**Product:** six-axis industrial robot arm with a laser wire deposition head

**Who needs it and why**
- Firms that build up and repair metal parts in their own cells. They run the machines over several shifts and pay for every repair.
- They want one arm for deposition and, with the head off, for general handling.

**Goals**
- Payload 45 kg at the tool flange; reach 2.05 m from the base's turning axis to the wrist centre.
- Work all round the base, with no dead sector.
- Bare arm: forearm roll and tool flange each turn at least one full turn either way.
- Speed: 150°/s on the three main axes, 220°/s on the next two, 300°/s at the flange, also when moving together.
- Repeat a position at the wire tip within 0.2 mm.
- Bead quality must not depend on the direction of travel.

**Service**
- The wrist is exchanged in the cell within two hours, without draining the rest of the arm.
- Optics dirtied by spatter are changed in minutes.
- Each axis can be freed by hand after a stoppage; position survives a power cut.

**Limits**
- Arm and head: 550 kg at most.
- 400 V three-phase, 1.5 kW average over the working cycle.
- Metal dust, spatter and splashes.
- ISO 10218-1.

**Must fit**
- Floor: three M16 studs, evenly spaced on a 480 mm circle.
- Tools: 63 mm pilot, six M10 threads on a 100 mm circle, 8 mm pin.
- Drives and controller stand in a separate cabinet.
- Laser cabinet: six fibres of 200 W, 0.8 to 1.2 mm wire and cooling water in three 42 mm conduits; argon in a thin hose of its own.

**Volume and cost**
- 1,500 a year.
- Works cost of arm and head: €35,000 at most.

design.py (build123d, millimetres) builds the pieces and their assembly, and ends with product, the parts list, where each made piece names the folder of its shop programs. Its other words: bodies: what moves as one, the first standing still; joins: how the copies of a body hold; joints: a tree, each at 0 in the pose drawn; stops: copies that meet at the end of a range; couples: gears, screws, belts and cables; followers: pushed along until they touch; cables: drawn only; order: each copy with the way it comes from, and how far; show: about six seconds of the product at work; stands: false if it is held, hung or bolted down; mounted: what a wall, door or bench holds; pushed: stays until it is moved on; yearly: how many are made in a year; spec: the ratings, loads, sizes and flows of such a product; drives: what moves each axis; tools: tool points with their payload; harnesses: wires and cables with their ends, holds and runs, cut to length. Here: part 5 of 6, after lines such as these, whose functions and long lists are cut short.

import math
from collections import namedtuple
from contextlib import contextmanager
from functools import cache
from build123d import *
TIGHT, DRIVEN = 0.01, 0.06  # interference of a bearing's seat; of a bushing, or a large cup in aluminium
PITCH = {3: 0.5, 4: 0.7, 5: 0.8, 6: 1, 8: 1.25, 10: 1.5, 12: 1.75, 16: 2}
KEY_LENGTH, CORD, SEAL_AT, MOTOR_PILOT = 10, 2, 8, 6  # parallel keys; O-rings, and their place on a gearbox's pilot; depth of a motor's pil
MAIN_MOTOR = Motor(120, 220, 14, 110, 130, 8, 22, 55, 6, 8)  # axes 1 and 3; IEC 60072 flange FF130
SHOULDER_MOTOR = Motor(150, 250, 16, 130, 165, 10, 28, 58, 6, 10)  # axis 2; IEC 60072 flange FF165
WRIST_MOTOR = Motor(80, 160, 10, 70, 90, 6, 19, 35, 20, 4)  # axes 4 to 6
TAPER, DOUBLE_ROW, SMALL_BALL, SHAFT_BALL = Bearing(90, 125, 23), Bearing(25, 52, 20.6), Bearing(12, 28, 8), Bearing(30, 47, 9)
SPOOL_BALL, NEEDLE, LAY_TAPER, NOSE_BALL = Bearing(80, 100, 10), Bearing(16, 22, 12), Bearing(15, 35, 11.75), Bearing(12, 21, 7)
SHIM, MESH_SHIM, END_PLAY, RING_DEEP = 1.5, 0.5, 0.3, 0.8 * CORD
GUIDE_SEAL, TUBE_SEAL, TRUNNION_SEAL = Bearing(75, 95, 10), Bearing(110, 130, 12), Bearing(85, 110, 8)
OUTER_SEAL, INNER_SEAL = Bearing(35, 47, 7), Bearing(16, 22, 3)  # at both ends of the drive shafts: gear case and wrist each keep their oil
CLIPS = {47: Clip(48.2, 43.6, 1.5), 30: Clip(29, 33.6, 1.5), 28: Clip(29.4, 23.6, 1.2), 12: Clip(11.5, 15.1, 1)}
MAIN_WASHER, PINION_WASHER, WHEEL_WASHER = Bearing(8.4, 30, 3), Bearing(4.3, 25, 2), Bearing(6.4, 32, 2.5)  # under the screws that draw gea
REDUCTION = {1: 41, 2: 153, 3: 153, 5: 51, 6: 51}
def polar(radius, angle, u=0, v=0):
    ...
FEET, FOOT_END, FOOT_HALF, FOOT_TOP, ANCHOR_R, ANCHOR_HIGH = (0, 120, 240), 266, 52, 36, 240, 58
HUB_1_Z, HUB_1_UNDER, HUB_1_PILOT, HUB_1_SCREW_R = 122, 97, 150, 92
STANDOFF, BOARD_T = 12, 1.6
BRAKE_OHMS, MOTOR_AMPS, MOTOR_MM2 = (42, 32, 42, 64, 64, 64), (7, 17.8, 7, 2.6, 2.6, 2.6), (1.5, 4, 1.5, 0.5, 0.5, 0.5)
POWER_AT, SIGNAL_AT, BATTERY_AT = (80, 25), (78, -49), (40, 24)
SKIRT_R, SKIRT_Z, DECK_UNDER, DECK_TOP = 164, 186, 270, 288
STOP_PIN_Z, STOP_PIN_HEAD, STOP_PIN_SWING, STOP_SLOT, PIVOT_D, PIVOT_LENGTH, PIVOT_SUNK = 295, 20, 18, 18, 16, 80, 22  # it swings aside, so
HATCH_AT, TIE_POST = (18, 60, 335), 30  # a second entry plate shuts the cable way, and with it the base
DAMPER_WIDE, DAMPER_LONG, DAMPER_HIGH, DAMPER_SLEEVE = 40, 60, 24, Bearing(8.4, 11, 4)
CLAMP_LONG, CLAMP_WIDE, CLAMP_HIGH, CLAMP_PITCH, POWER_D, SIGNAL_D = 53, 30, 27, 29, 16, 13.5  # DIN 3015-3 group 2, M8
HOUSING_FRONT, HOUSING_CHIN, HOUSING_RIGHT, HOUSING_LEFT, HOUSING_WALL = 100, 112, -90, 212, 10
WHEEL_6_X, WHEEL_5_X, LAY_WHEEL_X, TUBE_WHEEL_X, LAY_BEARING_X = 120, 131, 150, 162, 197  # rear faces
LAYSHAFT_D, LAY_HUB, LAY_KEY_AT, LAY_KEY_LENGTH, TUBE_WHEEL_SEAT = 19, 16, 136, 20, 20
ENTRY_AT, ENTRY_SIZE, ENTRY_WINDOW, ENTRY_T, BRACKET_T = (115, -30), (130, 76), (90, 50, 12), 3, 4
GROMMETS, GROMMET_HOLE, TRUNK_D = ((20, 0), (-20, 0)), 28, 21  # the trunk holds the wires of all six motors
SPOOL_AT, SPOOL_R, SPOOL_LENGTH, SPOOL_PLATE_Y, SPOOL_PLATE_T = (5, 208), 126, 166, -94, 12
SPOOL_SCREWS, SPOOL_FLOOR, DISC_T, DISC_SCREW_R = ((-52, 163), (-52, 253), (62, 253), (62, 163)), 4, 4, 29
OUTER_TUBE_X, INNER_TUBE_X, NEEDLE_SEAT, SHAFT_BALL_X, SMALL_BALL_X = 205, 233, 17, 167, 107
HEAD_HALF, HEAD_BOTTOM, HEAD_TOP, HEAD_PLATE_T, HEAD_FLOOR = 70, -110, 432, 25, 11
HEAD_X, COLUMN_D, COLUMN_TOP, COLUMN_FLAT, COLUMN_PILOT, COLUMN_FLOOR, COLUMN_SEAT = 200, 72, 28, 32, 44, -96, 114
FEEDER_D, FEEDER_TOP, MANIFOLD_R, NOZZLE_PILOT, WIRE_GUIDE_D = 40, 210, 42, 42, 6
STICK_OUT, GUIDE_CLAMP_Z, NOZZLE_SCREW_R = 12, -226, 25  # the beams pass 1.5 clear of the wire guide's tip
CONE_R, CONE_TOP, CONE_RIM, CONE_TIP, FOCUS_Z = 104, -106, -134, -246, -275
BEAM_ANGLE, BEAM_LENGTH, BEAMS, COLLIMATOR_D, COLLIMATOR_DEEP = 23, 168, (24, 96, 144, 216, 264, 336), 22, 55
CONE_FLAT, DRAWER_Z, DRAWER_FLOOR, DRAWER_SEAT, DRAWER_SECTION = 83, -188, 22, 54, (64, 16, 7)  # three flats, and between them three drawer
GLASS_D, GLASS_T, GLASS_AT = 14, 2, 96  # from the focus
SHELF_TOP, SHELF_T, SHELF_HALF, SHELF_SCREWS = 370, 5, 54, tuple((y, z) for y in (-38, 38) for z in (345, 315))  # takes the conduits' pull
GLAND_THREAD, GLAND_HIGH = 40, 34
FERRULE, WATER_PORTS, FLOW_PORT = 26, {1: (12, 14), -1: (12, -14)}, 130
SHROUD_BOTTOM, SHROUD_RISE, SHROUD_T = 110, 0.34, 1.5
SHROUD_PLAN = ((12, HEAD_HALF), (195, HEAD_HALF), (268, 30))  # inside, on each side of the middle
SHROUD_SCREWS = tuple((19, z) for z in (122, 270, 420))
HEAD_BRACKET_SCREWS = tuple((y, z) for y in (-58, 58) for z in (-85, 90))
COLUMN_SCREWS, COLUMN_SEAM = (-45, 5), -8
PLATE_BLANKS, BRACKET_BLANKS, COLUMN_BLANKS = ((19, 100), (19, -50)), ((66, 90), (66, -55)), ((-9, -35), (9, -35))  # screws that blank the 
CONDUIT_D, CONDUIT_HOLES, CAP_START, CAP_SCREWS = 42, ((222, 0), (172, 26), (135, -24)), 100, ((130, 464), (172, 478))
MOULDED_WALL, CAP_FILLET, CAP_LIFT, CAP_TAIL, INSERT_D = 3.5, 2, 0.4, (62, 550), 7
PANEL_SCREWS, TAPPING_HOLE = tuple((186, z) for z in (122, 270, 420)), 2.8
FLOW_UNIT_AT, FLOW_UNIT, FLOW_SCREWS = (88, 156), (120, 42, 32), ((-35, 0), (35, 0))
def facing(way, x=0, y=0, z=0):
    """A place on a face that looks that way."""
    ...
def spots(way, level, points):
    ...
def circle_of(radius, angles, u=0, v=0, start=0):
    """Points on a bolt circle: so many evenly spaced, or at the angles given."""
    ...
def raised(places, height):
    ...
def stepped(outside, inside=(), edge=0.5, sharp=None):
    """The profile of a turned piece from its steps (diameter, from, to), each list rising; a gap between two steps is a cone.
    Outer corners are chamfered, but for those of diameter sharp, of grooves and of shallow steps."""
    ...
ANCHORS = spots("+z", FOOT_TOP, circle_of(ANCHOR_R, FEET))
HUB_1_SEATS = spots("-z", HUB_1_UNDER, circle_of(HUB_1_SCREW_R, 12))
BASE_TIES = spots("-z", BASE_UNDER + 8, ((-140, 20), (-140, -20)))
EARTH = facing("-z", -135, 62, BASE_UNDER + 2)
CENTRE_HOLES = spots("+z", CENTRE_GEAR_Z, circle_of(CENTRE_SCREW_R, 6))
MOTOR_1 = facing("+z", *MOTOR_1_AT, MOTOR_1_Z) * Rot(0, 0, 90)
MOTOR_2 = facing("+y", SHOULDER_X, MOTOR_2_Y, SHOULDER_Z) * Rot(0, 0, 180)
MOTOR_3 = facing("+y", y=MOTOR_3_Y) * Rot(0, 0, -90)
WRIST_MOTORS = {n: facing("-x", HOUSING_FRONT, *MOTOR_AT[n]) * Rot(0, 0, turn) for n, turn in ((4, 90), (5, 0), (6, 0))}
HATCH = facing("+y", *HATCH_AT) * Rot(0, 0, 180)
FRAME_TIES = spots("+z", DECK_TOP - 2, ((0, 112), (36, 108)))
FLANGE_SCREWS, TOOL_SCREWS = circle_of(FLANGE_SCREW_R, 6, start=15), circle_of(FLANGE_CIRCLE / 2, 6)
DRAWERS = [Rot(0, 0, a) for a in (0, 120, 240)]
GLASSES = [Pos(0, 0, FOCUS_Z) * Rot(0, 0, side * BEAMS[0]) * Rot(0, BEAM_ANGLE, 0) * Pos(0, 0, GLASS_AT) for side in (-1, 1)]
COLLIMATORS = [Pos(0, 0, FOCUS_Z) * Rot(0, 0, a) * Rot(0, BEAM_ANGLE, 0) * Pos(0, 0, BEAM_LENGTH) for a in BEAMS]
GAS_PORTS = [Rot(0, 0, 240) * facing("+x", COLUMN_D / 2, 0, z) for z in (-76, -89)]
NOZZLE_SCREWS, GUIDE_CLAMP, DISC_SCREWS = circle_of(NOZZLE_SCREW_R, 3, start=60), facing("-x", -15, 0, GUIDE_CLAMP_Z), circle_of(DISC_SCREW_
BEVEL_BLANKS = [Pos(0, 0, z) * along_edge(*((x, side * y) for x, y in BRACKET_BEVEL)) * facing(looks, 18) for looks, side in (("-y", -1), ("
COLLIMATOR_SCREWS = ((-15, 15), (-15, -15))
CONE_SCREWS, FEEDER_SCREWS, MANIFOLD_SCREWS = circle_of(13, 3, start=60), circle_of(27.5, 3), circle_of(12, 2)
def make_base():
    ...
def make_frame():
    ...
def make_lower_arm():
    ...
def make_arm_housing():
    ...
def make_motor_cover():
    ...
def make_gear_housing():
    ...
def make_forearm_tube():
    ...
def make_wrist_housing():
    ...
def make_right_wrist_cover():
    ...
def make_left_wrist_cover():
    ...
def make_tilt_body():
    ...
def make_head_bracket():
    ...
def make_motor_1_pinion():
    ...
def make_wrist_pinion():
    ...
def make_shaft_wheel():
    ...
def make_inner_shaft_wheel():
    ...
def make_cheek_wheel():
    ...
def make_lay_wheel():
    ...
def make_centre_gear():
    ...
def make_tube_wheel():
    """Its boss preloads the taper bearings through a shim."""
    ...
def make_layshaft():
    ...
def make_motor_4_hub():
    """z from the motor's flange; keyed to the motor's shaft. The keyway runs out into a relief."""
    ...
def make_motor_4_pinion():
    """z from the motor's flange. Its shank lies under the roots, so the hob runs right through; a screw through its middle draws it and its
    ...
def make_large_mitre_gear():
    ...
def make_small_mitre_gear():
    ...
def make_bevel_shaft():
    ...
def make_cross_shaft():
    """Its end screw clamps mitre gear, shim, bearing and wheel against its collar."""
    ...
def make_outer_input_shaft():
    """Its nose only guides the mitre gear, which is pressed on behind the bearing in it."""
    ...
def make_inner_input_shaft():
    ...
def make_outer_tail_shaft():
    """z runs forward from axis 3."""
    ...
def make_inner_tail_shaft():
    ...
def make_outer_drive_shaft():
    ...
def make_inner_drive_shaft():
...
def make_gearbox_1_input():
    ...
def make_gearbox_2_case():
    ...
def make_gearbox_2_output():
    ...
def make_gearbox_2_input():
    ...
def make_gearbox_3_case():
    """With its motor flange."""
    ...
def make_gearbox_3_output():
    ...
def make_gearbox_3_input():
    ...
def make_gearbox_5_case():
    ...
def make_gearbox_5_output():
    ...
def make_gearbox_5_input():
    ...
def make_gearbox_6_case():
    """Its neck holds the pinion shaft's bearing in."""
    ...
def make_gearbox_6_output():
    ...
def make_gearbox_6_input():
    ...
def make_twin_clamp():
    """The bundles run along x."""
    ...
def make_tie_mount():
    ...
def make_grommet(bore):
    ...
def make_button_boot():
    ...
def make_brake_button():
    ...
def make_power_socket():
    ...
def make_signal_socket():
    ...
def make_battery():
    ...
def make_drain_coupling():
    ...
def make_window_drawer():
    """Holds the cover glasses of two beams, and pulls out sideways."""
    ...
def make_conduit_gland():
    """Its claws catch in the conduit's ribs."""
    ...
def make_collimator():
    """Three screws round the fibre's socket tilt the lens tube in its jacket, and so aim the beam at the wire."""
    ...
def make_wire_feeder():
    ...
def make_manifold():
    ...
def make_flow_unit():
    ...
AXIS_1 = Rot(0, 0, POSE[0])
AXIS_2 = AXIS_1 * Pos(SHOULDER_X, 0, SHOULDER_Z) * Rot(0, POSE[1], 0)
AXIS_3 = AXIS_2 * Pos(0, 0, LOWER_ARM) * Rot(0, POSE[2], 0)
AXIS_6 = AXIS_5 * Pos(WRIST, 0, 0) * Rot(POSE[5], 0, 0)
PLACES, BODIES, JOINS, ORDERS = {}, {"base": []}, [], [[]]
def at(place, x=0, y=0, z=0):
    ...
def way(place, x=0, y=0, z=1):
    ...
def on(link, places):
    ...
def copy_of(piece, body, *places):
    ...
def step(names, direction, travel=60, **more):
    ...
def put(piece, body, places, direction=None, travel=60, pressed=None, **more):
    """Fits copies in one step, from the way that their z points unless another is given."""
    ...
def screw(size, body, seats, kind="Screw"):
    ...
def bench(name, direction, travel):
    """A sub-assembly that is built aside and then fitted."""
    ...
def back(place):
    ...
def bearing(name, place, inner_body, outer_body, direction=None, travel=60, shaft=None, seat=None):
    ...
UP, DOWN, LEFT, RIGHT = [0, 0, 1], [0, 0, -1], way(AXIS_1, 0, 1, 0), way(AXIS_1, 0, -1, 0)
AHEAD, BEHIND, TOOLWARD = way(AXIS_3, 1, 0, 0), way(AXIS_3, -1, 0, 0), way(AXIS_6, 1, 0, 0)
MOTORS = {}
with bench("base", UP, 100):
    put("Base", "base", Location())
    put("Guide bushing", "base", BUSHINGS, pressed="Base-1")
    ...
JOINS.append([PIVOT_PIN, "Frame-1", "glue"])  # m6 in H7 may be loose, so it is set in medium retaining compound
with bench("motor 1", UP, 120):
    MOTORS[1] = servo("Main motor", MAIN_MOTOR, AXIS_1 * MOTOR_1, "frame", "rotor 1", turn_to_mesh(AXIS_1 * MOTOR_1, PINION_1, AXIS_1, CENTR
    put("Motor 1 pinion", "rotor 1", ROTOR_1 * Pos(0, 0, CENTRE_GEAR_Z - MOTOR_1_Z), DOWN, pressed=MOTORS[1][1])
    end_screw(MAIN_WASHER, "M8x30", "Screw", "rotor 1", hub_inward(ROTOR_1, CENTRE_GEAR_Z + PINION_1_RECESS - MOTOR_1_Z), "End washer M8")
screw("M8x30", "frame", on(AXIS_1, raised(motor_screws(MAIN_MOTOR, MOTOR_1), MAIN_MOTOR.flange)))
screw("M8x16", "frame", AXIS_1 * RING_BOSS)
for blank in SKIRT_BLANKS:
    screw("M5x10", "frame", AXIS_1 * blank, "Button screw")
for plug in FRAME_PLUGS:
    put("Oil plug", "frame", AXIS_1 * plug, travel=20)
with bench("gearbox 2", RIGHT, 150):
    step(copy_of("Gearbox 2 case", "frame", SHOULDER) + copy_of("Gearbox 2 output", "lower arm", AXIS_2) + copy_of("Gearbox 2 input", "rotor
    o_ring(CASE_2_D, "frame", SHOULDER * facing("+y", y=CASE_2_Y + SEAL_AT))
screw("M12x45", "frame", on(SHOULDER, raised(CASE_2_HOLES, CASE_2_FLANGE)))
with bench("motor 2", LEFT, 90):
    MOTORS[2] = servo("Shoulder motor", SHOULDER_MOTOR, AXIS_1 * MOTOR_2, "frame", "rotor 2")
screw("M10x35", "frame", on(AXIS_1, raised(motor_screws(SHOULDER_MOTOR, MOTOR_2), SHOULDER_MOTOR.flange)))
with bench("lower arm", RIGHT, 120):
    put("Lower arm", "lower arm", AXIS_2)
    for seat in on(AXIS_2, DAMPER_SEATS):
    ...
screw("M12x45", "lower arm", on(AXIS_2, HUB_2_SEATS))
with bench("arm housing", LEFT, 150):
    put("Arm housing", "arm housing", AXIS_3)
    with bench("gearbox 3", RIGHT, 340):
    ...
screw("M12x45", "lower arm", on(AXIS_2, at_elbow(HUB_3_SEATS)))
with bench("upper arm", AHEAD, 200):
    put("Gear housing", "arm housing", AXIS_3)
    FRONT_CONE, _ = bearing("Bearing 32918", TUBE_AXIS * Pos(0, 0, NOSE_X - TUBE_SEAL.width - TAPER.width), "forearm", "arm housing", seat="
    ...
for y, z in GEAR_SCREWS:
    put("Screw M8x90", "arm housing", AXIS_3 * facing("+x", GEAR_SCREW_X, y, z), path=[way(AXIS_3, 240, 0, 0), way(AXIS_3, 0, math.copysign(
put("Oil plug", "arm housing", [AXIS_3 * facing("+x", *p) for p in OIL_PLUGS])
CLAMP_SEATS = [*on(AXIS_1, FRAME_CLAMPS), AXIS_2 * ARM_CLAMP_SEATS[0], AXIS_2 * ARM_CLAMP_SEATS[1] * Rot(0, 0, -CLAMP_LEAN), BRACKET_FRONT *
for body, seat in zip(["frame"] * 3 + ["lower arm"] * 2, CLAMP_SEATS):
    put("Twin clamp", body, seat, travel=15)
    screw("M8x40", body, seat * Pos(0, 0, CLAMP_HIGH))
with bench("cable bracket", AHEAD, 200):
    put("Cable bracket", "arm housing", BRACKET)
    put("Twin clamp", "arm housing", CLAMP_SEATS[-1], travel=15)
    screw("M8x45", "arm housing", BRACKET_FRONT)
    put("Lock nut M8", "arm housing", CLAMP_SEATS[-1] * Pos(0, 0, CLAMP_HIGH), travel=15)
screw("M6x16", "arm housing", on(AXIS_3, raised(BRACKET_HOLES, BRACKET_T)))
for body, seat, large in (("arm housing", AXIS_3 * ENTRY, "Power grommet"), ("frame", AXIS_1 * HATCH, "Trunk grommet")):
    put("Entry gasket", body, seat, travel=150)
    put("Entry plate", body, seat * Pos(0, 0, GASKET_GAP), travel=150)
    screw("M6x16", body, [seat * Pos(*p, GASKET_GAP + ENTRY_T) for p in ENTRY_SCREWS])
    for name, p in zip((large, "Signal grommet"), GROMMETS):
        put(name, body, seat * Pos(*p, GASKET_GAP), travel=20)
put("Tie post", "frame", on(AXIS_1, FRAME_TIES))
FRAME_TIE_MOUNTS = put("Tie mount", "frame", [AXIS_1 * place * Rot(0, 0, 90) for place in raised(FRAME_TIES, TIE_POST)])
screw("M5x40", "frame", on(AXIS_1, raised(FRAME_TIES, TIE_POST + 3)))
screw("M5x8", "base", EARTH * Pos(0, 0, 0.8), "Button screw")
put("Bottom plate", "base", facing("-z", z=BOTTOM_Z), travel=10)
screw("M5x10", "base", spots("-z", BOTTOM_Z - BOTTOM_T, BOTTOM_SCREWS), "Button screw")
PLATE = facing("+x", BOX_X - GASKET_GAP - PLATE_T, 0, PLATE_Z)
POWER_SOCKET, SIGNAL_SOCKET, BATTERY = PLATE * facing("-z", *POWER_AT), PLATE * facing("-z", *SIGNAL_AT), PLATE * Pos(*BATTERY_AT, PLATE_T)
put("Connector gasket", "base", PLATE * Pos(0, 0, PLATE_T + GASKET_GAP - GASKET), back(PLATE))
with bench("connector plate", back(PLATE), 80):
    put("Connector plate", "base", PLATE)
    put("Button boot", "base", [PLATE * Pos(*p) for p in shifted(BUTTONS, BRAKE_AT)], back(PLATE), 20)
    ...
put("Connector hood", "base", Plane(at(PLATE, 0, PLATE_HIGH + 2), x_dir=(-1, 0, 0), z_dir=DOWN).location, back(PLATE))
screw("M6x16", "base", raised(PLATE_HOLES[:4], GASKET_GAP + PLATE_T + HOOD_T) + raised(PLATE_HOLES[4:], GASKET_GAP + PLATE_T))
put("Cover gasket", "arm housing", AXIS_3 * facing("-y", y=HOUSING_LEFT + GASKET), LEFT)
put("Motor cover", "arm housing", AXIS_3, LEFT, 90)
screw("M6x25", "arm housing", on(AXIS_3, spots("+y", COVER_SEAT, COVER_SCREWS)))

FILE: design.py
# ---------------------------------------------------------------- on site: anchors, deposition head and conduit spool
for foot, angle in zip(ANCHORS, FEET):
    for piece, z in (("Anchor stud", ANCHOR_HIGH - FOOT_TOP), ("Anchor washer", 0), ("Nut M16", 3)):
        put(piece, "base", foot * Pos(0, 0, z), path=[[0, 0, 45], [*polar(150, angle), 0]])
HEAD = AXIS_6 * Pos(HEAD_X, 0, 0)
SHROUD = AXIS_6 * Plane((SHROUD_PLAN[2][0] + SHROUD_T, 0, SHROUD_BOTTOM), x_dir=(0, 0, 1), z_dir=(-1, 0, 0)).location
FLOW = AXIS_6 * facing("-y", FLOW_UNIT_AT[0], -HEAD_HALF - SHROUD_T, FLOW_UNIT_AT[1])
SPOOL = AXIS_3 * facing("-y", SPOOL_AT[0], SPOOL_PLATE_Y - SPOOL_PLATE_T, SPOOL_AT[1])
put("Centring ring", "flange", AXIS_6 * facing("+x"))
put("Head plate", "flange", AXIS_6, TOOLWARD)
screw("M10x25", "flange", on(AXIS_6, spots("+x", HEAD_FLOOR, TOOL_SCREWS)))
with bench("head", TOOLWARD, 80):
    put("Optics cone", "flange", HEAD)
    put("Wire guide", "flange", HEAD, back(HEAD), 210)
    put("Set screw M4x12", "flange", HEAD * GUIDE_CLAMP)
    put("Gas nozzle", "flange", HEAD, back(HEAD))
    screw("M3x10", "flange", on(HEAD, spots("-z", CONE_TIP - 4, NOZZLE_SCREWS)))
    for place in on(HEAD, COLLIMATORS):
        put("Collimator", "flange", place)
        screw("M4x12", "flange", [place * Pos(*p, 4) for p in COLLIMATOR_SCREWS])
    for place in on(HEAD, DRAWERS):
        step(copy_of("Window drawer", "flange", place) + copy_of("Cover glass", "flange", *on(place, GLASSES)), way(place, 1, 0, 0), 90)
        put("Screw M4x40", "flange", place * facing("+x", DRAWER_SEAT, 0, DRAWER_Z), travel=100)
    put("Feeder column", "flange", HEAD)
    screw("M4x6", "flange", on(HEAD, spots("+y", COLUMN_FLAT + 1, COLUMN_BLANKS)), "Button screw")
    screw("M5x25", "flange", on(HEAD, spots("+z", COLUMN_FLOOR, CONE_SCREWS)))
    put("Wire feeder", "flange", HEAD, travel=130)
    screw("M4x20", "flange", on(HEAD, spots("+z", COLUMN_TOP + 12, FEEDER_SCREWS)))
    put("Manifold", "flange", HEAD)
    screw("M4x20", "flange", on(HEAD, spots("+z", FEEDER_TOP + 12, MANIFOLD_SCREWS)))
    put("Head bracket", "flange", AXIS_6, way(AXIS_6, -1, 0, 0))
    screw("M8x65", "flange", on(AXIS_6, spots("-x", COLUMN_SEAT, [(0, z) for z in COLUMN_SCREWS])))
for screws, side in ((HEAD_BRACKET_SCREWS[:2], -1), (HEAD_BRACKET_SCREWS[2:], 1)):
    put("Screw M6x30", "flange", on(AXIS_6, spots("-x", 7, screws)), path=[way(AXIS_6, -38, 0, 0), way(AXIS_6, 0, 160 * side, 0)])
put("Conduit shelf", "flange", AXIS_6 * facing("-z", HEAD_FLOOR, 0, SHELF_TOP), TOOLWARD)
screw("M6x16", "flange", on(AXIS_6, spots("+x", HEAD_FLOOR + SHELF_T, SHELF_SCREWS)))
put("Conduit gland", "flange", on(AXIS_6, spots("+z", SHELF_TOP, CONDUIT_HOLES)))
put("Gland nut", "flange", on(AXIS_6, spots("-z", SHELF_TOP - SHELF_T, CONDUIT_HOLES)), travel=15)
with bench("head cover", TOOLWARD, 300):
    put("Head cover", "flange", SHROUD)
    put("Head panel", "flange", AXIS_6 * facing("-y", y=HEAD_HALF + SHROUD_T), way(AXIS_6, 0, 1, 0))
    screw("3.5x9.5", "flange", on(AXIS_6, spots("+y", HEAD_HALF + SHROUD_T, PANEL_SCREWS)), "Tapping screw")
    screw("3.5x9.5", "flange", on(AXIS_6, spots("-y", -HEAD_HALF - SHROUD_T, PANEL_SCREWS[:1])), "Tapping screw")
    put("Flow unit", "flange", FLOW)
    screw("M4x10", "flange", on(FLOW, spots("-z", -SHROUD_T, FLOW_SCREWS)), "Button screw")
with bench("conduit cap", way(AXIS_6), 80):
    put("Conduit cap", "flange", AXIS_6)
    for looks, side in (("-y", -1), ("+y", 1)):
        put("Insert M4", "flange", on(AXIS_6, spots(looks, side * HEAD_HALF, CAP_SCREWS)), pressed="Conduit cap-1")  # they stand proud, and carry the clamping
for looks, side in (("-y", -1), ("+y", 1)):
    screw("M4x10", "flange", on(AXIS_6, spots(looks, side * (HEAD_HALF + SHROUD_T), SHROUD_SCREWS)), "Button screw")
    screw("M4x6", "flange", on(AXIS_6, spots(looks, side * (HEAD_HALF + SHROUD_T), CAP_SCREWS)), "Button screw")
    screw("M4x6", "flange", on(AXIS_6, spots(looks, side * HEAD_HALF, PLATE_BLANKS) + spots(looks, side * (HEAD_HALF - 2), BRACKET_BLANKS)), "Button screw")
for blank in BEVEL_BLANKS:
    screw("M4x6", "flange", AXIS_6 * blank, "Button screw")
put("Spool plate", "arm housing", AXIS_3, RIGHT, 20)
screw("M8x16", "arm housing", on(AXIS_3, spots("-y", SPOOL_PLATE_Y - 4, SPOOL_SCREWS)))
put("Spool disc", "spool", SPOOL * Pos(0, 0, -SPOOL_BALL.width - DISC_T))
SPOOL_SEAT, SPOOL_RING = bearing("Bearing 61816", SPOOL * Pos(0, 0, -SPOOL_BALL.width), "spool", "arm housing")
JOINS.append([SPOOL_RING, "Spool plate-1", "glue"])  # retaining compound
put("Conduit spool", "spool", SPOOL, pressed=SPOOL_SEAT)
put("Button screw M4x8", "spool", on(SPOOL, spots("+z", SPOOL_FLOOR - SPOOL_BALL.width, DISC_SCREWS)), travel=SPOOL_LENGTH + 20)


# ================================================================ wiring
def end(copy, by, place, out=(0, 0, 1), row=(1, 0, 0), **more):
    return {"on": copy, "by": by, "at": at(place), "out": way(place, *out), "row": way(place, *row), **more}


def motor_ends(which, round_plug, flat_plug):
    """The six power plugs (0) or resolver plugs (1); those of the large motors are angled."""
    seats = ((MAIN_MOTOR, AXIS_1 * MOTOR_1), (SHOULDER_MOTOR, AXIS_1 * MOTOR_2), (MAIN_MOTOR, AXIS_3 * MOTOR_3), *((WRIST_MOTOR, AXIS_3 * place) for place in WRIST_MOTORS.values()))
    return {f"{'mr'[which]}{n}": end(MOTORS[n][0], round_plug if n < 4 else flat_plug, place * facing("+x", *motor_sockets(motor)[which][1]), keyed="coded inserts and the length of each branch",
                                     **({"exit": back(place)} if n < 4 else {})) for n, (motor, place) in enumerate(seats, 1)}


def trunk(which):
    """Holds and runs of the power bundle (0) or the resolver bundle (1), from the base to the six motors."""
    side, lift = 1 - 2 * which, 9 + (POWER_D, SIGNAL_D)[which] / 2 + 1.5
    base_tie, frame_tie, y = BASE_TIES[1 - which], AXIS_1 * FRAME_TIES[which] * Pos(0, 0, TIE_POST), ENTRY_AT[0] + GROMMETS[which][0]
    base, mouth, frame, elbow = (f"{name}{which + 1}" for name in ("base", "mouth", "frame", "elbow"))
    clamp, plug = ({n: f"{name}{n}" for n in range(1, 7)} for name in (f"clamp{which + 1}", "mr"[which]))
    holds = {base: {"tie": BASE_TIE_MOUNTS[1 - which], "at": at(base_tie, z=lift), "along": [1, 0, 0]}, frame: {"tie": FRAME_TIE_MOUNTS[which], "at": at(frame_tie, z=lift), "along": LEFT},
             **{clamp[k]: {"by": f"Twin clamp-{k}", "at": at(seat, 0, side * CLAMP_PITCH / 2, CLAMP_HIGH / 2), "along": way(seat, 1, 0, 0)} for k, seat in enumerate(CLAMP_SEATS, 1)},
             mouth: {"at": at(AXIS_1 * HATCH, *GROMMETS[which], -15), "along": LEFT}, elbow: {"at": at(AXIS_3, 58, y + 30, 85), "along": way(AXIS_3, -0.6, 0, 0.8)}}
    # Axis 1: the wires lie loose and greased, the motors' in an open braid, in a half turn under the base that winds and unwinds, and then up the guide; bending and twist share the 180 degrees
    half_turn = [[x, -y * side, z] for x, y, z in ((-75, 58, 55), (-20, 125, 42), (62, 135, 34), (122, 78, 32), (90, 20, 34), (25, 13, 55))]
    # from, the two bundles' lengths, the way, to
    runs = [[base, (790, 790), *half_turn, [0, -13 * side, 110], [-9 * side, -9 * side, 200], at(AXIS_1, -13 * side, -8, 290), mouth],
            [mouth, (68, 64), frame],
            [frame, (175, 225), at(AXIS_1, -2 - 16 * side, 178 - 8 * side, 282), clamp[1]],
            [clamp[1], (365, 380), *(at(AXIS_1, *polar(SKIRT_R + 14, a), 198 + 12 * side) for a in (150, 175, 200)), clamp[2]],
            [clamp[2], (180, 185), at(AXIS_1, *polar(SKIRT_R + 12, 253), 228 + 13 * side), clamp[3]],
            [clamp[3], (520, 535), at(AXIS_1, 150, -235, 330 + 12 * side), at(AXIS_2, -12 * side, -262, 20), clamp[4]],
            [clamp[4], (620, 620), at(AXIS_2, -10 * side, -244, 380), at(AXIS_2, -10 * side, -256, 600), clamp[5]],
            [clamp[5], (475, 490), at(AXIS_2, 40 - 12 * side, -266, 900), at(AXIS_3, 140, -215, 60 - 12 * side), clamp[6]],
            [clamp[6], (390, 355), at(AXIS_3, HOUSING_CHIN + 75, y - 30, -15), at(AXIS_3, HOUSING_CHIN, y, ENTRY_AT[1]), at(AXIS_3, 80, y + 10, 10), elbow],
            [frame, (315, 390), at(AXIS_1, -70, 190 + 14 * which, 345), plug[1]],
            [frame, (280, 310), at(AXIS_1, 30 + 20 * which, 180, 410), plug[2]],
            [elbow, (105, 100), plug[3]],
            [elbow, (165, 165), plug[4]],
            [elbow, (250, 230), at(AXIS_3, 0, 120, 205), at(AXIS_3, -20, 85, 228), plug[5]],
            [elbow, (150, 150), plug[6]]]
    covers = {base: {} if which else {"cover": "braid"}, elbow: {"cover": "braid"}}
    return holds, [{"via": [start, lengths[which], *onward], **covers.get(start, {"cover": ("sleeve", "braid")[which]})} for start, lengths, *onward in runs]

def arm_harness():
    """One harness. Outside the castings the motor wires lie in a closed polyurethane hose, and both bundles are potted where they pass the grommets; each resolver cable's screen is earthed by its drain wire, on pin 7."""
    (power_holds, power_runs), (signal_holds, signal_runs) = trunk(0), trunk(1)
    inside = PLATE * Pos(*POWER_AT, 8)
    ends = {"socket": end("Power socket-1", "ferrule", inside, pins={str(k + 1): at(inside, 6.5 * (k % 4 - 1.5), 8 * (4 - k // 4)) for k in range(33)}),
            "supply": {"board": "Brake release board-1", "ref": "J1"}, "brakes": {"board": "Brake release board-1", "ref": "J2"},
            "earth": end("Base-1", "ring M5", EARTH, (-1, 0, 0), (0, 0, 1)),
            **{f"j{n}": {"board": "Measurement board-1", "ref": f"J{n}", "keyed": "axis number on plug and board"} for n in MOTORS},
            **motor_ends(0, "M23 6", "Mini-Fit 2x3"), **motor_ends(1, "M12 8", "Micro-Fit 2x4")}
    holds = {**power_holds, **signal_holds, "box": {"at": [-215, 38, 50], "along": [1, -0.6, 0]}}  # a loose fork; its slack lets the connector plate come out by 100
    runs = [*power_runs, *signal_runs, {"via": ["box", 135, [-183, 0, 32], "base1"], "cover": "braid"}, ["socket", 150, [-268, 58, 60], "box"], ["supply", 175, [-264, 30, 75], "box"],
            ["brakes", 200, [-264, 10, 75], "box"], ["earth", 275, [-180, 62, 38], [-255, 66, 38], "socket"], *([f"j{n}", 290, [-225, -65, 25 + 6 * n], "base2"] for n in MOTORS)]
    wires = [["RELEASE", "socket.19", "supply.1", "0.75 mm2 orange", 3], ["+24V", "socket.20", "supply.2", "0.75 mm2 red", 3], ["PE", "socket.33", "earth.1", "2.5 mm2 green-yellow"],
             *(["GND", f"socket.{18 + pin}", f"supply.{pin}", "0.75 mm2 blue", 1.5] for pin in (3, 4))]
    cables = []
    for n in MOTORS:
        size, brake_amps = f"{MOTOR_MM2[n - 1]} mm2 flex 600 V", round(24 / BRAKE_OHMS[n - 1], 2)
        wires += [[f"M{n}{phase}", f"socket.{3 * n - k}", f"m{n}.{pin}", f"{size} black", MOTOR_AMPS[n - 1]] for phase, k, pin in (("U", 2, 1), ("V", 1, 4), ("W", 0, 6))]
        wires += [["PE", f"socket.{22 + n}", f"m{n}.3", f"{size} green-yellow"], [f"BRAKE{n}", f"brakes.{n}", f"m{n}.2", "AWG22 flex 600 V red", brake_amps], ["GND", f"brakes.{n + 6}", f"m{n}.5", "AWG22 flex 600 V blue", brake_amps]]
        cores = zip((f"EXC{1 + (n > 3)}", "GND", f"SIN{n}_P", f"SIN{n}_N", f"COS{n}_P", f"COS{n}_N", "SCREEN"), ("white", "brown", "green", "yellow", "grey", "pink", "black"))
        cables.append({"kind": "6x0.14 screened robot cable for torsion", "d": 4.5, "from": f"j{n}", "to": f"r{n}", "cores": [[net, str(pin), str(pin), colour, 0.03] for pin, (net, colour) in enumerate(cores, 1)]})
    return {"name": "Arm", "after": "Screw M5x40-2", "ends": ends, "holds": holds, "runs": runs, "wires": wires, "cables": cables}


def plate_lead(name, start, ref, length, bend, nets):
    return {"name": name, "after": "Battery-1", "ends": {"start": start, "board": {"board": "Measurement board-1", "ref": ref}},
            "runs": [{"via": ["start", length, at(PLATE, *bend), "board"], "cover": "twisted"}],
            "wires": [[net, f"start.{pin}", f"board.{pin}", f"AWG24 {colour}", 0.2] for pin, (net, colour) in enumerate(nets, 1)]}


def line(name, after, kind, d, start, finish, length, *points):
    return {"name": name, "after": after, "ends": {"a": start, "b": finish}, "runs": [["a", length, *points, "b"]], "cables": [{"kind": kind, "d": d, "from": "a", "to": "b"}]}


def head_lines():
    """A fibre to each collimator; two water circuits, each out through three collimators in turn and back; argon to the column."""
    def port(k, by, spot):
        return end(f"Collimator-{k}", by, HEAD * COLLIMATORS[k - 1] * Pos(*spot, FERRULE))

    def drop(name, kind, by, k, spot, angle, length):
        return line(f"{name} {k}", "Head bracket-1", kind, 4, end("Manifold-1", by, HEAD * facing("-z", *polar(MANIFOLD_R, angle), FEEDER_TOP)), port(k, by, spot), length,
                    at(HEAD, *polar(50, angle), SHROUD_BOTTOM), at(HEAD, *polar(92, angle), -20))

    for k, beam in enumerate(BEAMS, 1):
        angle = beam + 22 * math.sin(math.radians(2 * beam)) * (90 < beam < 270)  # the rear pair passes beside the bracket
        side = (k - 1) % 3 - 1
        yield drop("Fibre", "black fibre", "SMA", k, (0, 0), angle - 8 * side, 305)
        if side:
            yield drop("Water hose", "black PU hose 4x2.5", "fitting", k, WATER_PORTS[side], angle + 8 * side, 330)
        if side < 1:
            gap = BEAMS[k] - beam
            yield line(f"Water link {k}", "Head bracket-1", "blue PU hose 4x2.5", 4, port(k, "fitting", WATER_PORTS[1]), port(k + 1, "fitting", WATER_PORTS[-1]), 2 * gap, at(HEAD, *polar(108, beam + gap / 2), -45))
    for k, (y, z) in enumerate(zip((8, -8), GAS_PORTS), 1):
        loop = [at(AXIS_6, x, -135, z) for x, z in circle_of(188 + y, (135, 180, 225, 270, 315), -16, -45)]
        yield line(f"Gas hose {k}", "Conduit cap-1", "blue PU hose 6x4", 6, end("Flow unit-1", "fitting", FLOW * facing("-x", -FLOW_PORT, y, FLOW_UNIT[2] / 2)),
                   end("Feeder column-1", "fitting", HEAD * z), 910 + 2.5 * y, *loop)


HARNESSES = [arm_harness(),
             plate_lead("Serial link", end("Signal socket-1", "solder", PLATE * Pos(*SIGNAL_AT, 8), pitch=3.5), "J7", 105, (46, -36, 45), (("+24V", "red"), ("GND", "blue"), ("DATA_B", "brown"), ("DATA_A", "white"))),
             plate_lead("Battery lead", end("Battery-1", "lead", BATTERY * Pos(0, 10, 18), pitch=2.5), "J8", 70, (28, 15, 40), (("BATTERY", "red"), ("GND", "black"))),
             *head_lines()]


def drawn_cable(d, finish, *points):
    """Points (body, frame, x, y, z); at each the cable heads from the one before toward the next."""
    places = [Vector(at(frame, *p)) for _, frame, *p in points]
    headings = [(after - before).normalized() for before, after in zip(places[:1] + places, places[1:] + places[-1:])]
    return {"d": d, "finish": finish, "through": [[body, list(p), list(heading)] for (body, *_), p, heading in zip(points, places, headings)]}


def conduit(k, crest, behind, aside, above, hanging, floor):
    """From its gland through the head's cap and over the spool to the floor; aside and above are its place in the bundle."""
    (x, y), wrap = CONDUIT_HOLES[k], SPOOL_BALL.bore / 2 + 6 + CONDUIT_D / 2 + above
    head = [(x, y, SHELF_TOP + 5), (x, y, shroud_top(x) - 30), (x, y, shroud_top(x) + 25), (crest[0], y, crest[1]), (behind[0], y, behind[1])]
    span = [(724, aside - 100, 400 + above), (392, aside - 140, 342 + above), *((u, aside - 165, v) for u, v in circle_of(wrap, (110, 160), *SPOOL_AT))]
    return drawn_cable(CONDUIT_D, "black rubber", *(("flange", AXIS_6, *p) for p in head), ("arm housing", AXIS_3, 999, aside - 60, 498 + above), *(("arm housing", AXIS_3, *p) for p in span),
                       *(("frame", AXIS_1, *p) for p in hanging), *(("base", Location(), *p, CONDUIT_D / 2) for p in floor))


def strap(body, points, heading):
    """A cable tie round the conduits that pass these points."""
    plane = Plane(sum(map(Vector, points), Vector()) / len(points), z_dir=heading)
    middles = [plane.to_local_coords(Vector(p)) for p in points]
    outmost = [(a, max(middles, key=Vector(polar(1, a)).dot)) for a in range(0, 391, 30)]
    return drawn_cable(5, "#c0281e plastic", *((body, plane.location, *polar(CONDUIT_D / 2 + 2, a, p.X, p.Y), 0) for a, p in outmost))


# Supply rails, all from the controller's cabinet, which holds their fuses and is left out:
#   six three-phase drive outputs, 400 V, 7, 17.8, 7 and 3 x 2.6 A (17, 36, 17 and 3 x 6 at peak torque): power socket pins 1 to 18, of which 4 to 6 are the 40 A module,
#      power bundle, motors 1 to 6; their own earths on pins 23 to 28, the base's on 33
#   RELEASE, 24 V 3 A: pin 19, diodes on the brake release board, power bundle, the six brakes
#   +24V for the release buttons, 3 A: pin 20; return on pins 21 and 22
#   +24V 0.2 A and RS-485: signal socket, "Serial link", measurement board (5 V, 3.3 V), resolver bundle, the six resolvers
#   3.6 V battery: "Battery lead", measurement board; with the cabinet off it feeds the controller chip and pulses the resolvers, so turns are still counted
# The stop buttons and contactors are in the cabinet: they cut the drive outputs and RELEASE, and the brakes' springs close.
# The conduits carry fibres, wire, water and the feeder's lead, the thin line argon; these and the floor cables belong to the cabinets and are only drawn
CONDUITS = [conduit(0, (160, 620), (-40, 545), 0, 36, ((-690, -195, 860), (-590, -290, 500), (-530, -480, 190)), ((-420, -760), (-420, -1000))),
            conduit(1, (100, 620), (-70, 515), 21, 0, ((-640, -190, 800), (-440, -270, 635), (-160, -325, 570), (62, -365, 410), (-60, -400, 305), (-500, -400, 120)), ((-930, -400), (-1360, -790))),
            conduit(2, (85, 552), (-10, 492), -21, 0, ((-655, -225, 860), (-560, -320, 500), (-490, -490, 200)), ((-470, -740), (-520, -1000))),
            drawn_cable(5, "#17434a plastic", *(("flange", AXIS_6, *p) for p in ((28, -88, 172), (-20, -88, 215), (-35, -80, 320), (-110, -65, 352))), ("arm housing", AXIS_3, 999, -104, 500),
                        ("arm housing", AXIS_3, 392, -184, 342), ("arm housing", AXIS_3, 20, -210, 280)),
            drawn_cable(5, "black rubber", *(("flange", AXIS_6, *p) for p in ((40, -88, 178), (-10, -84, 225), (-12, -70, 360), (-75, -50, 385))), ("arm housing", AXIS_3, 1040, -70, 530)),
            *(drawn_cable(14, "black rubber", ("flange", AXIS_6, x, y, SHELF_TOP + 5), ("flange", AXIS_6, x, y, SHELF_TOP - 30), ("flange", AXIS_6, *polar(26, 120 * k, HEAD_X), FEEDER_TOP + 13))
              for k, (x, y) in enumerate(CONDUIT_HOLES)),
            *(drawn_cable(d, "dark grey rubber", *(("base", socket, 0, 0, z) for z in (20, 90)), *(("base", Location(), x, y + shift, d / 2) for x, y in ((-620, -150), (-990, -315), (-1300, -470), (-1465, -760))))
              for d, socket, shift in ((24, POWER_SOCKET, 0), (12, SIGNAL_SOCKET, -35)))]
CONDUITS += [strap(body, [cable["through"][k][1] for cable in CONDUITS[:3]], heading) for k in (5, 7, 10) for body, _, heading in [CONDUITS[0]["through"][k]]]


def copies(name, piece):
    return [place * piece for place in PLACES[name]]


if __name__ == "__main__":
    assembly = Compound(children=[
        *copies("Base", make_base()),  # Base
        *copies("Guide bushing", make_guide_bushing()),  # Guide bushing
        *copies("Drain coupling", make_drain_coupling()),  # Drain coupling
        *copies("Set screw M12x12", make_set_screw(12, 12)),  # Set screw M12x12
        *copies("Set screw M6x6", make_set_screw(6, 6)),  # Set screw M6x6
        *copies("Set screw M8x10", make_set_screw(8, 10)),  # Set screw M8x10
        *copies("Tie mount", make_tie_mount()),  # Tie mount
        *copies("Button screw M5x10", make_screw("ISO7380", 5, 10)),  # Button screw M5x10
        *copies("Gearbox 1 hub", make_gearbox_1_hub()),  # Gearbox 1 hub
        *copies("Gearbox 1 case", make_gearbox_1_case()),  # Gearbox 1 case
        *copies("Gearbox 1 input", make_gearbox_1_input()),  # Gearbox 1 input
        *copies("O-ring 270", make_o_ring(270 - 2 * RING_DEEP)),  # O-ring 270
        *copies("O-ring 150", make_o_ring(150 - 2 * RING_DEEP)),  # O-ring 150
        *copies("Centre gear", make_centre_gear()),  # Centre gear
        *copies("Screw M6x20", make_screw("ISO4762", 6, 20)),  # Screw M6x20
        *copies("Frame", make_frame()),  # Frame
        *copies("Guide seal", make_lip_seal(GUIDE_SEAL)),  # Guide seal
        *copies("Screw M10x40", make_screw("ISO4762", 10, 40)),  # Screw M10x40
        *copies("Screw M12x45", make_screw("ISO4762", 12, 45)),  # Screw M12x45
        *copies("Face ring 75", make_o_ring(75)),  # Face ring 75
        *copies("Cable guide", make_cable_guide()),  # Cable guide
        *copies("Screw M5x16", make_screw("ISO4762", 5, 16)),  # Screw M5x16
        *copies("Stop pin", make_stop_pin()),  # Stop pin
        *copies("Dowel 16x80", make_dowel(PIVOT_D, PIVOT_LENGTH)),  # Dowel 16x80
        *copies("Tie post", tube(16, 5.3, 0, TIE_POST)),  # Tie post
        *copies("Screw M5x40", make_screw("ISO4762", 5, 40)),  # Screw M5x40
        *copies("Main motor housing", make_motor_housing(MAIN_MOTOR)),  # Main motor housing
        *copies("Main motor stator", make_motor_stator(MAIN_MOTOR)),  # Main motor stator
        *copies("Main motor brake", make_motor_brake(MAIN_MOTOR)),  # Main motor brake
        *copies("Main motor resolver", make_motor_resolver(MAIN_MOTOR)),  # Main motor resolver
        *copies("Main motor rotor", make_motor_rotor(MAIN_MOTOR)),  # Main motor rotor
        *copies("O-ring 110", make_o_ring(110 - 2 * RING_DEEP)),  # O-ring 110
        *copies("Motor 1 pinion", make_motor_1_pinion()),  # Motor 1 pinion
        *copies("End washer M8", tube(MAIN_WASHER.outside, MAIN_WASHER.bore, 0, MAIN_WASHER.width)),  # End washer M8
        *copies("Screw M8x30", make_screw("ISO4762", 8, 30)),  # Screw M8x30
        *copies("Oil plug", make_screw("DIN908", 12, 9)),  # Oil plug
        *copies("Gearbox 2 case", make_gearbox_2_case()),  # Gearbox 2 case
        *copies("Gearbox 2 output", make_gearbox_2_output()),  # Gearbox 2 output
        *copies("Gearbox 2 input", make_gearbox_2_input()),  # Gearbox 2 input
        *copies("O-ring 284", make_o_ring(284 - 2 * RING_DEEP)),  # O-ring 284
        *copies("Shoulder motor housing", make_motor_housing(SHOULDER_MOTOR)),  # Shoulder motor housing
        *copies("Shoulder motor stator", make_motor_stator(SHOULDER_MOTOR)),  # Shoulder motor stator
        *copies("Shoulder motor brake", make_motor_brake(SHOULDER_MOTOR)),  # Shoulder motor brake
        *copies("Shoulder motor resolver", make_motor_resolver(SHOULDER_MOTOR)),  # Shoulder motor resolver
        *copies("Shoulder motor rotor", make_motor_rotor(SHOULDER_MOTOR)),  # Shoulder motor rotor
        *copies("O-ring 130", make_o_ring(130 - 2 * RING_DEEP)),  # O-ring 130
        *copies("Screw M10x35", make_screw("ISO4762", 10, 35)),  # Screw M10x35
        *copies("Lower arm", make_lower_arm()),  # Lower arm
        *copies("Damper", make_damper()),  # Damper
        *copies("Damper sleeve", tube(DAMPER_SLEEVE.outside, DAMPER_SLEEVE.bore, 0, DAMPER_SLEEVE.width)),  # Damper sleeve
        *copies("Button screw M8x20", make_screw("ISO7380", 8, 20)),  # Button screw M8x20
        *copies("Tie pad", make_tie_pad()),  # Tie pad
        *copies("Arm housing", make_arm_housing()),  # Arm housing
        *copies("Gearbox 3 case", make_gearbox_3_case()),  # Gearbox 3 case
        *copies("Gearbox 3 output", make_gearbox_3_output()),  # Gearbox 3 output
        *copies("Gearbox 3 input", make_gearbox_3_input()),  # Gearbox 3 input
        *copies("O-ring 200", make_o_ring(200 - 2 * RING_DEEP)),  # O-ring 200
        *copies("Gear housing", make_gear_housing()),  # Gear housing
        *copies("Bearing 32918 inner ring", make_inner_ring(TAPER)),  # Bearing 32918 inner ring
        *copies("Bearing 32918 outer ring", make_outer_ring(TAPER)),  # Bearing 32918 outer ring
        *copies("Tube seal", make_lip_seal(TUBE_SEAL)),  # Tube seal
        *copies("Forearm tube", make_forearm_tube()),  # Forearm tube
        *copies("Face ring 56", make_o_ring(56)),  # Face ring 56
        *copies("Layshaft shim", tube(LAY_TAPER.outside - 0.2, 28, 0, MESH_SHIM)),  # Layshaft shim
        *copies("Bearing 30202 inner ring", make_inner_ring(LAY_TAPER)),  # Bearing 30202 inner ring
        *copies("Bearing 30202 outer ring", make_outer_ring(LAY_TAPER)),  # Bearing 30202 outer ring
        *copies("Preload shim", tube(TAPER.bore + 10, TAPER.bore + 0.2, 0, SHIM)),  # Preload shim
        *copies("Tube wheel", make_tube_wheel()),  # Tube wheel
        *copies("Screw M8x25", make_screw("ISO4762", 8, 25)),  # Screw M8x25
        *copies("Outer shaft seal", make_lip_seal(OUTER_SEAL)),  # Outer shaft seal
        *copies("Bearing 61906 inner ring", make_inner_ring(SHAFT_BALL)),  # Bearing 61906 inner ring
        *copies("Bearing 61906 outer ring", make_outer_ring(SHAFT_BALL)),  # Bearing 61906 outer ring
        *copies("Outer tail shaft", make_outer_tail_shaft()),  # Outer tail shaft
        *copies("Inner tail shaft", make_inner_tail_shaft()),  # Inner tail shaft
        *copies("Layshaft", make_layshaft()),  # Layshaft
        *copies("Layshaft key", make_key(6, LAY_KEY_LENGTH)),  # Layshaft key
        *copies("Lay wheel", make_lay_wheel()),  # Lay wheel
        *copies("Bearing 6001 inner ring", make_inner_ring(SMALL_BALL)),  # Bearing 6001 inner ring
        *copies("Bearing 6001 outer ring", make_outer_ring(SMALL_BALL)),  # Bearing 6001 outer ring
        *copies("Face ring 102", make_o_ring(102)),  # Face ring 102
        *copies("Wrist housing", make_wrist_housing()),  # Wrist housing
        *copies("Wrist damper", make_wrist_damper()),  # Wrist damper
        *copies("Bevel shaft", make_bevel_shaft()),  # Bevel shaft
        *copies("Key", make_key(4, KEY_LENGTH)),  # Key
        *copies("Small mitre gear", make_small_mitre_gear()),  # Small mitre gear
        *copies("Bearing 3205 inner ring", make_inner_ring(DOUBLE_ROW)),  # Bearing 3205 inner ring
        *copies("Bearing 3205 outer ring", make_outer_ring(DOUBLE_ROW)),  # Bearing 3205 outer ring
        *copies("Cross shaft", make_cross_shaft()),  # Cross shaft
        *copies("Large mitre gear", make_large_mitre_gear()),  # Large mitre gear
        *copies("Bearing retainer", make_bearing_retainer()),  # Bearing retainer
        *copies("Button screw M4x10", make_screw("ISO7380", 4, 10)),  # Button screw M4x10
        *copies("Tilt body", make_tilt_body()),  # Tilt body
        *copies("Face ring 96", make_o_ring(96)),  # Face ring 96
        *copies("Mesh shim", tube(32, DOUBLE_ROW.bore + 0.1, 0, MESH_SHIM)),  # Mesh shim
        *copies("Gearbox 6 case", make_gearbox_6_case()),  # Gearbox 6 case
        *copies("Gearbox 6 output", make_gearbox_6_output()),  # Gearbox 6 output
        *copies("Gearbox 6 input", make_gearbox_6_input()),  # Gearbox 6 input
        *copies("O-ring 112", make_o_ring(112 - 2 * RING_DEEP)),  # O-ring 112
        *copies("Screw M4x12", make_screw("ISO4762", 4, 12)),  # Screw M4x12
        *copies("Tool flange", make_tool_flange()),  # Tool flange
        *copies("Screw M6x16", make_screw("ISO4762", 6, 16)),  # Screw M6x16
        *copies("Gearbox 5 case", make_gearbox_5_case()),  # Gearbox 5 case
        *copies("Gearbox 5 output", make_gearbox_5_output()),  # Gearbox 5 output
        *copies("Gearbox 5 input", make_gearbox_5_input()),  # Gearbox 5 input
        *copies("O-ring 118", make_o_ring(118 - 2 * RING_DEEP)),  # O-ring 118
        *copies("Screw M5x20", make_screw("ISO4762", 5, 20)),  # Screw M5x20
        *copies("Screw M8x40", make_screw("ISO4762", 8, 40)),  # Screw M8x40
        *copies("Trunnion seal", make_lip_seal(TRUNNION_SEAL)),  # Trunnion seal
        *copies("Trunnion", make_trunnion()),  # Trunnion
        *copies("Screw M6x40", make_screw("ISO4762", 6, 40)),  # Screw M6x40
        *copies("Shaft wheel", make_shaft_wheel()),  # Shaft wheel
        *copies("Cheek wheel", make_cheek_wheel()),  # Cheek wheel
        *copies("End washer M6", tube(WHEEL_WASHER.outside, WHEEL_WASHER.bore, 0, WHEEL_WASHER.width)),  # End washer M6
        *copies("Button screw M6x12", make_screw("ISO7380", 6, 12)),  # Button screw M6x12
        *copies("Wrist gasket", make_wrist_gasket()),  # Wrist gasket
        *copies("Right wrist cover", make_right_wrist_cover()),  # Right wrist cover
        *copies("Screw M4x16", make_screw("ISO4762", 4, 16)),  # Screw M4x16
        *copies("Left wrist cover", make_left_wrist_cover()),  # Left wrist cover
        *copies("Input cartridge", make_input_cartridge()),  # Input cartridge
        *copies("Outer drive shaft", make_outer_drive_shaft()),  # Outer drive shaft
        *copies("Outer input shaft", make_outer_input_shaft()),  # Outer input shaft
        *copies("Inner input shaft", make_inner_input_shaft()),  # Inner input shaft
        *copies("Bearing 63801 inner ring", make_inner_ring(NOSE_BALL)),  # Bearing 63801 inner ring
        *copies("Bearing 63801 outer ring", make_outer_ring(NOSE_BALL)),  # Bearing 63801 outer ring
        *copies("Small mesh shim", tube(14.5, NOSE_BALL.bore + 0.1, 0, MESH_SHIM)),  # Small mesh shim
        *copies("Inner shaft seal", tube(INNER_SEAL.outside, INNER_SEAL.bore, 0, INNER_SEAL.width)),  # Inner shaft seal
        *copies("Needle bearing", tube(NEEDLE.outside, NEEDLE.bore + 0.03, 0, NEEDLE.width)),  # Needle bearing
        *copies("Inner drive shaft", make_inner_drive_shaft()),  # Inner drive shaft
        *copies("Outer coupling", make_outer_coupling()),  # Outer coupling
        *copies("Inner coupling", make_inner_coupling()),  # Inner coupling
        *copies("O-ring 78", make_o_ring(78 - 2 * RING_DEEP)),  # O-ring 78
        *copies("O-ring 37", make_o_ring(37 - 2 * RING_DEEP)),  # O-ring 37
        *copies("O-ring 19", make_o_ring(19 - 2 * RING_DEEP)),  # O-ring 19
        *copies("Retaining ring 47", make_clip(CLIPS[47])),  # Retaining ring 47
        *copies("Retaining ring 30", make_clip(CLIPS[30])),  # Retaining ring 30
        *copies("Retaining ring 28", make_clip(CLIPS[28])),  # Retaining ring 28
        *copies("Retaining ring 12", make_clip(CLIPS[12])),  # Retaining ring 12
        *copies("Sealing cap", make_sealing_cap()),  # Sealing cap
        *copies("Screw M8x70", make_screw("ISO4762", 8, 70)),  # Screw M8x70
        *copies("Dowel 8x20", make_dowel(8, 20)),  # Dowel 8x20
        *copies("Screw M10x30", make_screw("ISO4762", 10, 30)),  # Screw M10x30
        *copies("Inner shaft wheel", make_inner_shaft_wheel()),  # Inner shaft wheel
        *copies("Spacer ring", tube(17, 12.1, 0, WHEEL_6_X - SMALL_BALL_X - SMALL_BALL.width)),  # Spacer ring
        *copies("Motor plate", make_motor_plate()),  # Motor plate
        *copies("Dowel 8x40", make_dowel(8, 40)),  # Dowel 8x40
        *copies("Wrist motor housing", make_motor_housing(WRIST_MOTOR)),  # Wrist motor housing
        *copies("Wrist motor stator", make_motor_stator(WRIST_MOTOR)),  # Wrist motor stator
        *copies("Wrist motor brake", make_motor_brake(WRIST_MOTOR)),  # Wrist motor brake
        *copies("Wrist motor resolver", make_motor_resolver(WRIST_MOTOR)),  # Wrist motor resolver
        *copies("Wrist motor rotor", make_motor_rotor(WRIST_MOTOR)),  # Wrist motor rotor
        *copies("O-ring 70", make_o_ring(70 - 2 * RING_DEEP)),  # O-ring 70
        *copies("Motor 4 hub", make_motor_4_hub()),  # Motor 4 hub
        *copies("Motor 4 pinion", make_motor_4_pinion()),  # Motor 4 pinion
        *copies("Wrist pinion", make_wrist_pinion()),  # Wrist pinion
        *copies("End washer M4", tube(PINION_WASHER.outside, PINION_WASHER.bore, 0, PINION_WASHER.width)),  # End washer M4
        *copies("Screw M4x35", make_screw("ISO4762", 4, 35)),  # Screw M4x35
        *copies("Screw M8x90", make_screw("ISO4762", 8, 90)),  # Screw M8x90
        *copies("Twin clamp", make_twin_clamp()),  # Twin clamp
        *copies("Cable bracket", make_cable_bracket()),  # Cable bracket
        *copies("Screw M8x45", make_screw("ISO4762", 8, 45)),  # Screw M8x45
        *copies("Lock nut M8", make_nut(8, 13, 6.8, 2.4)),  # Lock nut M8
        *copies("Entry gasket", make_entry_gasket()),  # Entry gasket
        *copies("Entry plate", make_entry_plate()),  # Entry plate
        *copies("Power grommet", make_grommet(POWER_D)),  # Power grommet
        *copies("Trunk grommet", make_grommet(TRUNK_D)),  # Trunk grommet
        *copies("Signal grommet", make_grommet(SIGNAL_D)),  # Signal grommet
        *copies("Button screw M5x8", make_screw("ISO7380", 5, 8)),  # Button screw M5x8
        *copies("Bottom plate", make_bottom_plate()),  # Bottom plate
        *copies("Connector gasket", make_connector_gasket()),  # Connector gasket
        *copies("Connector plate", make_connector_plate()),  # Connector plate
        *copies("Button boot", make_button_boot()),  # Button boot
        *copies("Standoff", tube(4.2, 3, 0, STANDOFF)),  # Standoff
        *copies("Measurement board", make_measurement_board()),  # Measurement board
        *copies("Screw M3x6", make_screw("ISO4762", 3, 6)),  # Screw M3x6
        *copies("Brake release board", make_brake_release_board()),  # Brake release board
        *copies("Brake button", make_brake_button()),  # Brake button
        *copies("Power socket", make_power_socket()),  # Power socket
        *copies("Screw M4x8", make_screw("ISO4762", 4, 8)),  # Screw M4x8
        *copies("Signal socket", make_signal_socket()),  # Signal socket
        *copies("Battery", make_battery()),  # Battery
        *copies("Connector hood", make_connector_hood()),  # Connector hood
        *copies("Cover gasket", make_cover_gasket()),  # Cover gasket
        *copies("Motor cover", make_motor_cover()),  # Motor cover
        *copies("Screw M6x25", make_screw("ISO4762", 6, 25)),  # Screw M6x25
        *copies("Anchor stud", make_anchor_stud()),  # Anchor stud
        *copies("Anchor washer", tube(30, 17, 0, 3)),  # Anchor washer
        *copies("Nut M16", make_nut(16, 24, 14.8)),  # Nut M16
        *copies("Centring ring", make_centring_ring()),  # Centring ring
        *copies("Head plate", make_head_plate()),  # Head plate
        *copies("Screw M10x25", make_screw("ISO4762", 10, 25)),  # Screw M10x25
        *copies("Optics cone", make_optics_cone()),  # Optics cone
        *copies("Wire guide", tube(WIRE_GUIDE_D - 2 * TIGHT, 1.6, FOCUS_Z + STICK_OUT, COLUMN_FLOOR + 34)),  # Wire guide
        *copies("Set screw M4x12", make_set_screw(4, 12)),  # Set screw M4x12
        *copies("Gas nozzle", make_gas_nozzle()),  # Gas nozzle
        *copies("Screw M3x10", make_screw("ISO4762", 3, 10)),  # Screw M3x10
        *copies("Collimator", make_collimator()),  # Collimator
        *copies("Window drawer", make_window_drawer()),  # Window drawer
        *copies("Cover glass", revolved(stepped([(GLASS_D, 0, GLASS_T)], edge=0))),  # Cover glass

        *copies("Screw M4x40", make_screw("ISO4762", 4, 40)),  # Screw M4x40
        *copies("Feeder column", make_feeder_column()),  # Feeder column
        *copies("Screw M5x25", make_screw("ISO4762", 5, 25)),  # Screw M5x25
        *copies("Wire feeder", make_wire_feeder()),  # Wire feeder
        *copies("Screw M4x20", make_screw("ISO4762", 4, 20)),  # Screw M4x20
        *copies("Manifold", make_manifold()),  # Manifold
        *copies("Head bracket", make_head_bracket()),  # Head bracket
        *copies("Screw M8x65", make_screw("ISO4762", 8, 65)),  # Screw M8x65
        *copies("Screw M6x30", make_screw("ISO4762", 6, 30)),  # Screw M6x30
        *copies("Conduit shelf", make_conduit_shelf()),  # Conduit shelf
        *copies("Conduit gland", make_conduit_gland()),  # Conduit gland
        *copies("Gland nut", make_nut(GLAND_THREAD, 46, 6)),  # Gland nut
        *copies("Head cover", make_head_cover()),  # Head cover
        *copies("Head panel", make_head_panel()),  # Head panel
        *copies("Tapping screw 3.5x9.5", make_screw("TAPPING", 3.5, 9.5)),  # Tapping screw 3.5x9.5
        *copies("Flow unit", make_flow_unit()),  # Flow unit
        *copies("Conduit cap", make_conduit_cap()),  # Conduit cap
        *copies("Insert M4", tube(INSERT_D, 4, -5, 0)),  # Insert M4
        *copies("Button screw M4x6", make_screw("ISO7380", 4, 6)),  # Button screw M4x6
        *copies("Spool plate", make_spool_plate()),  # Spool plate
        *copies("Screw M8x16", make_screw("ISO4762", 8, 16)),  # Screw M8x16
        *copies("Spool disc", make_spool_disc()),  # Spool disc
        *copies("Bearing 61816 inner ring", make_inner_ring(SPOOL_BALL)),  # Bearing 61816 inner ring
        *copies("Bearing 61816 outer ring", make_outer_ring(SPOOL_BALL)),  # Bearing 61816 outer ring
        *copies("Conduit spool", make_conduit_spool()),  # Conduit spool
        *copies("Button screw M4x8", make_screw("ISO7380", 4, 8)),  # Button screw M4x8
    ])

WHITE, BLACK = "#e4e4e1 paint", "#1b1c1f paint"
IRON, CAST_ALLOY, GEAR_STEEL, SHAFT_STEEL, ALLOY = "ductile iron", "aluminium A356", "case-hardening steel 16MnCr5", "alloy steel 42CrMo4", "aluminium 6061-T6"
MADE = {(IRON, WHITE): ("Base", "Frame", "Lower arm", "Forearm tube", "Tilt body"),
        (CAST_ALLOY, WHITE): ("Arm housing", "Motor cover", "Gear housing", "Wrist housing", "Right wrist cover", "Left wrist cover"),  # the foundry treats them to T6
        (CAST_ALLOY, BLACK): ("Head bracket",),
        (GEAR_STEEL, "steel"): ("Motor 1 pinion", "Centre gear", "Motor 4 pinion", "Lay wheel", "Layshaft", "Tube wheel", "Wrist pinion", "Shaft wheel", "Inner shaft wheel", "Cheek wheel",
                                "Large mitre gear", "Small mitre gear", "Outer input shaft", "Inner input shaft", "Outer tail shaft", "Inner tail shaft", "Outer coupling", "Inner coupling"),
        (SHAFT_STEEL, "steel"): ("Bevel shaft", "Cross shaft", "Outer drive shaft", "Inner drive shaft", "Motor 4 hub", "Trunnion", "Tool flange"),
        ("structural steel S355", "zinc steel"): ("Stop pin",),
        ("steel C45", "zinc steel"): ("Guide bushing", "Centring ring"),
        (ALLOY, "aluminium"): ("Input cartridge", "Head plate"),
        (ALLOY, WHITE): ("Motor plate",),
        (ALLOY, "#1b1c1f anodised"): ("Optics cone", "Feeder column", "Spool plate"),
        ("copper", "copper"): ("Gas nozzle",),
        ("steel C45", "blackened steel"): ("Cable guide",),
        ("mild steel S235", WHITE): ("Entry plate", "Cable bracket"),
        ("mild steel S235", "zinc steel"): ("Connector plate", "Bottom plate", "Bearing retainer", "Spool disc", "Conduit shelf"),
        ("mild steel S235", BLACK): ("Connector hood",),
        ("aluminium 5052-H32", BLACK): ("Head cover", "Head panel"),
        ("rubber NBR", "grey rubber"): ("Connector gasket", "Wrist gasket", "Cover gasket", "Entry gasket"),
        ("rubber NBR", "#d0d0cc rubber"): ("Damper",),
        ("rubber NBR", "black rubber"): ("Wrist damper",),
        ("ABS", "#232220 plastic"): ("Conduit spool",),
        ("ABS", "#77787c plastic"): ("Conduit cap",),
        ("FR4", "green"): ("Measurement board", "Brake release board")}


def threads(holes, d, depth):
    return [{"male": False, "d": d, "pitch": PITCH[d], "from": at(hole), "to": at(hole, z=-depth)} for hole in holes]


def unit(bought, grams, finish="steel", material="steel", **more):
    return {"bought": bought, "grams": grams, "finish": finish, "material": material, **more}


def servo_pieces(name, motor, bought, grams):
    parts = (("housing", 0.33, WHITE), ("stator", 0.32, "copper"), ("rotor", 0.22, "steel"), ("brake", 0.11, "blackened steel"), ("resolver", 0.02, "brass"))
    holes = {"rotor": threads([facing("-z", z=-motor.reach)], motor.end_screw, 2 * motor.end_screw + 4)}
    return {f"{name} {part}": unit(bought + ", with 24 V holding brake, resolver and shaft seal", round(share * grams), finish, threads=holes.get(part, [])) for part, share, finish in parts}


def gearbox_pieces(n, bought, **parts):
    return {f"Gearbox {n} {part}": unit(f"{bought}, {REDUCTION[n]}:1", grams, "steel" if part == "input" else WHITE, threads=holes) for part, (grams, holes) in parts.items()}


def ring_pieces(name, bought, **more):
    return {f"{name} {ring} ring": {"bought": bought, **more} for ring in ("inner", "outer")}


def stud(length):
    return [{"male": True, "d": 12, "pitch": PITCH[12], "from": [0, 0, 0], "to": [0, 0, -length]}]


STANDARDS = {"Screw": "ISO4762", "Button screw": "ISO7380", "Tapping screw": "TAPPING", "Set screw": "ISO4026", "Dowel": "ISO2338"}
PAINTED_OVER = ("M12x45", "M10x40", "M10x35", "M10x30", "M8x90", "M8x70", "M8x45", "M8x40", "M8x30", "M6x25", "M6x16", "M4x16")  # only the heads that show get the paint
PIECES = {
    **{name: {"folder": name.lower().replace(" ", "_"), "material": material, "finish": finish} for (material, finish), names in MADE.items() for name in names},
    **{name: {"bought": f"{STANDARDS[kind]} {size}", **({"finish": WHITE} if size in PAINTED_OVER else {})} for name in PLACES for kind, _, size in [name.rpartition(" ")] if kind in STANDARDS},
    **{name: {"bought": f"ORING {int(name.split()[1]) - 2 * RING_DEEP:g}x{CORD}", "material": "rubber NBR"} for name in PLACES if name.startswith("O-ring")},  # as stretched from the stock size below
    **{name: {"bought": f"ORING {name.split()[2]}x{CORD}", "material": "rubber NBR"} for name in PLACES if name.startswith("Face ring")},
    # Rated torque holds up to the speed of rated power; top speed is for the seconds of a move. At top speed each winding induces 370 V.
    **servo_pieces("Main motor", MAIN_MOTOR, "AC servo motor 400 V 2 kW at 2000 rpm, 9.5 N m rated, 30 peak, 1.35 N m/A, top speed 4500 rpm", 10000),
    **servo_pieces("Shoulder motor", SHOULDER_MOTOR, "AC servo motor 400 V 5 kW at 2000 rpm, 24 N m rated, 75 peak, 1.35 N m/A, top speed 4500 rpm", 19000),
    **servo_pieces("Wrist motor", WRIST_MOTOR, "AC servo motor 400 V 1 kW at 3000 rpm, 3.2 N m rated, 9.5 peak, 1.23 N m/A, top speed 5000 rpm", 3700),
    **gearbox_pieces(1, "hollow cycloidal reducer with angular contact main bearings, 2000 N m", hub=(19000, threads(raised(HUB_1_SEATS, HUB_1_UNDER - HUB_1_Z), 12, 24)),
                     case=(17000, []), input=(2600, threads(CENTRE_HOLES, 6, 12))),
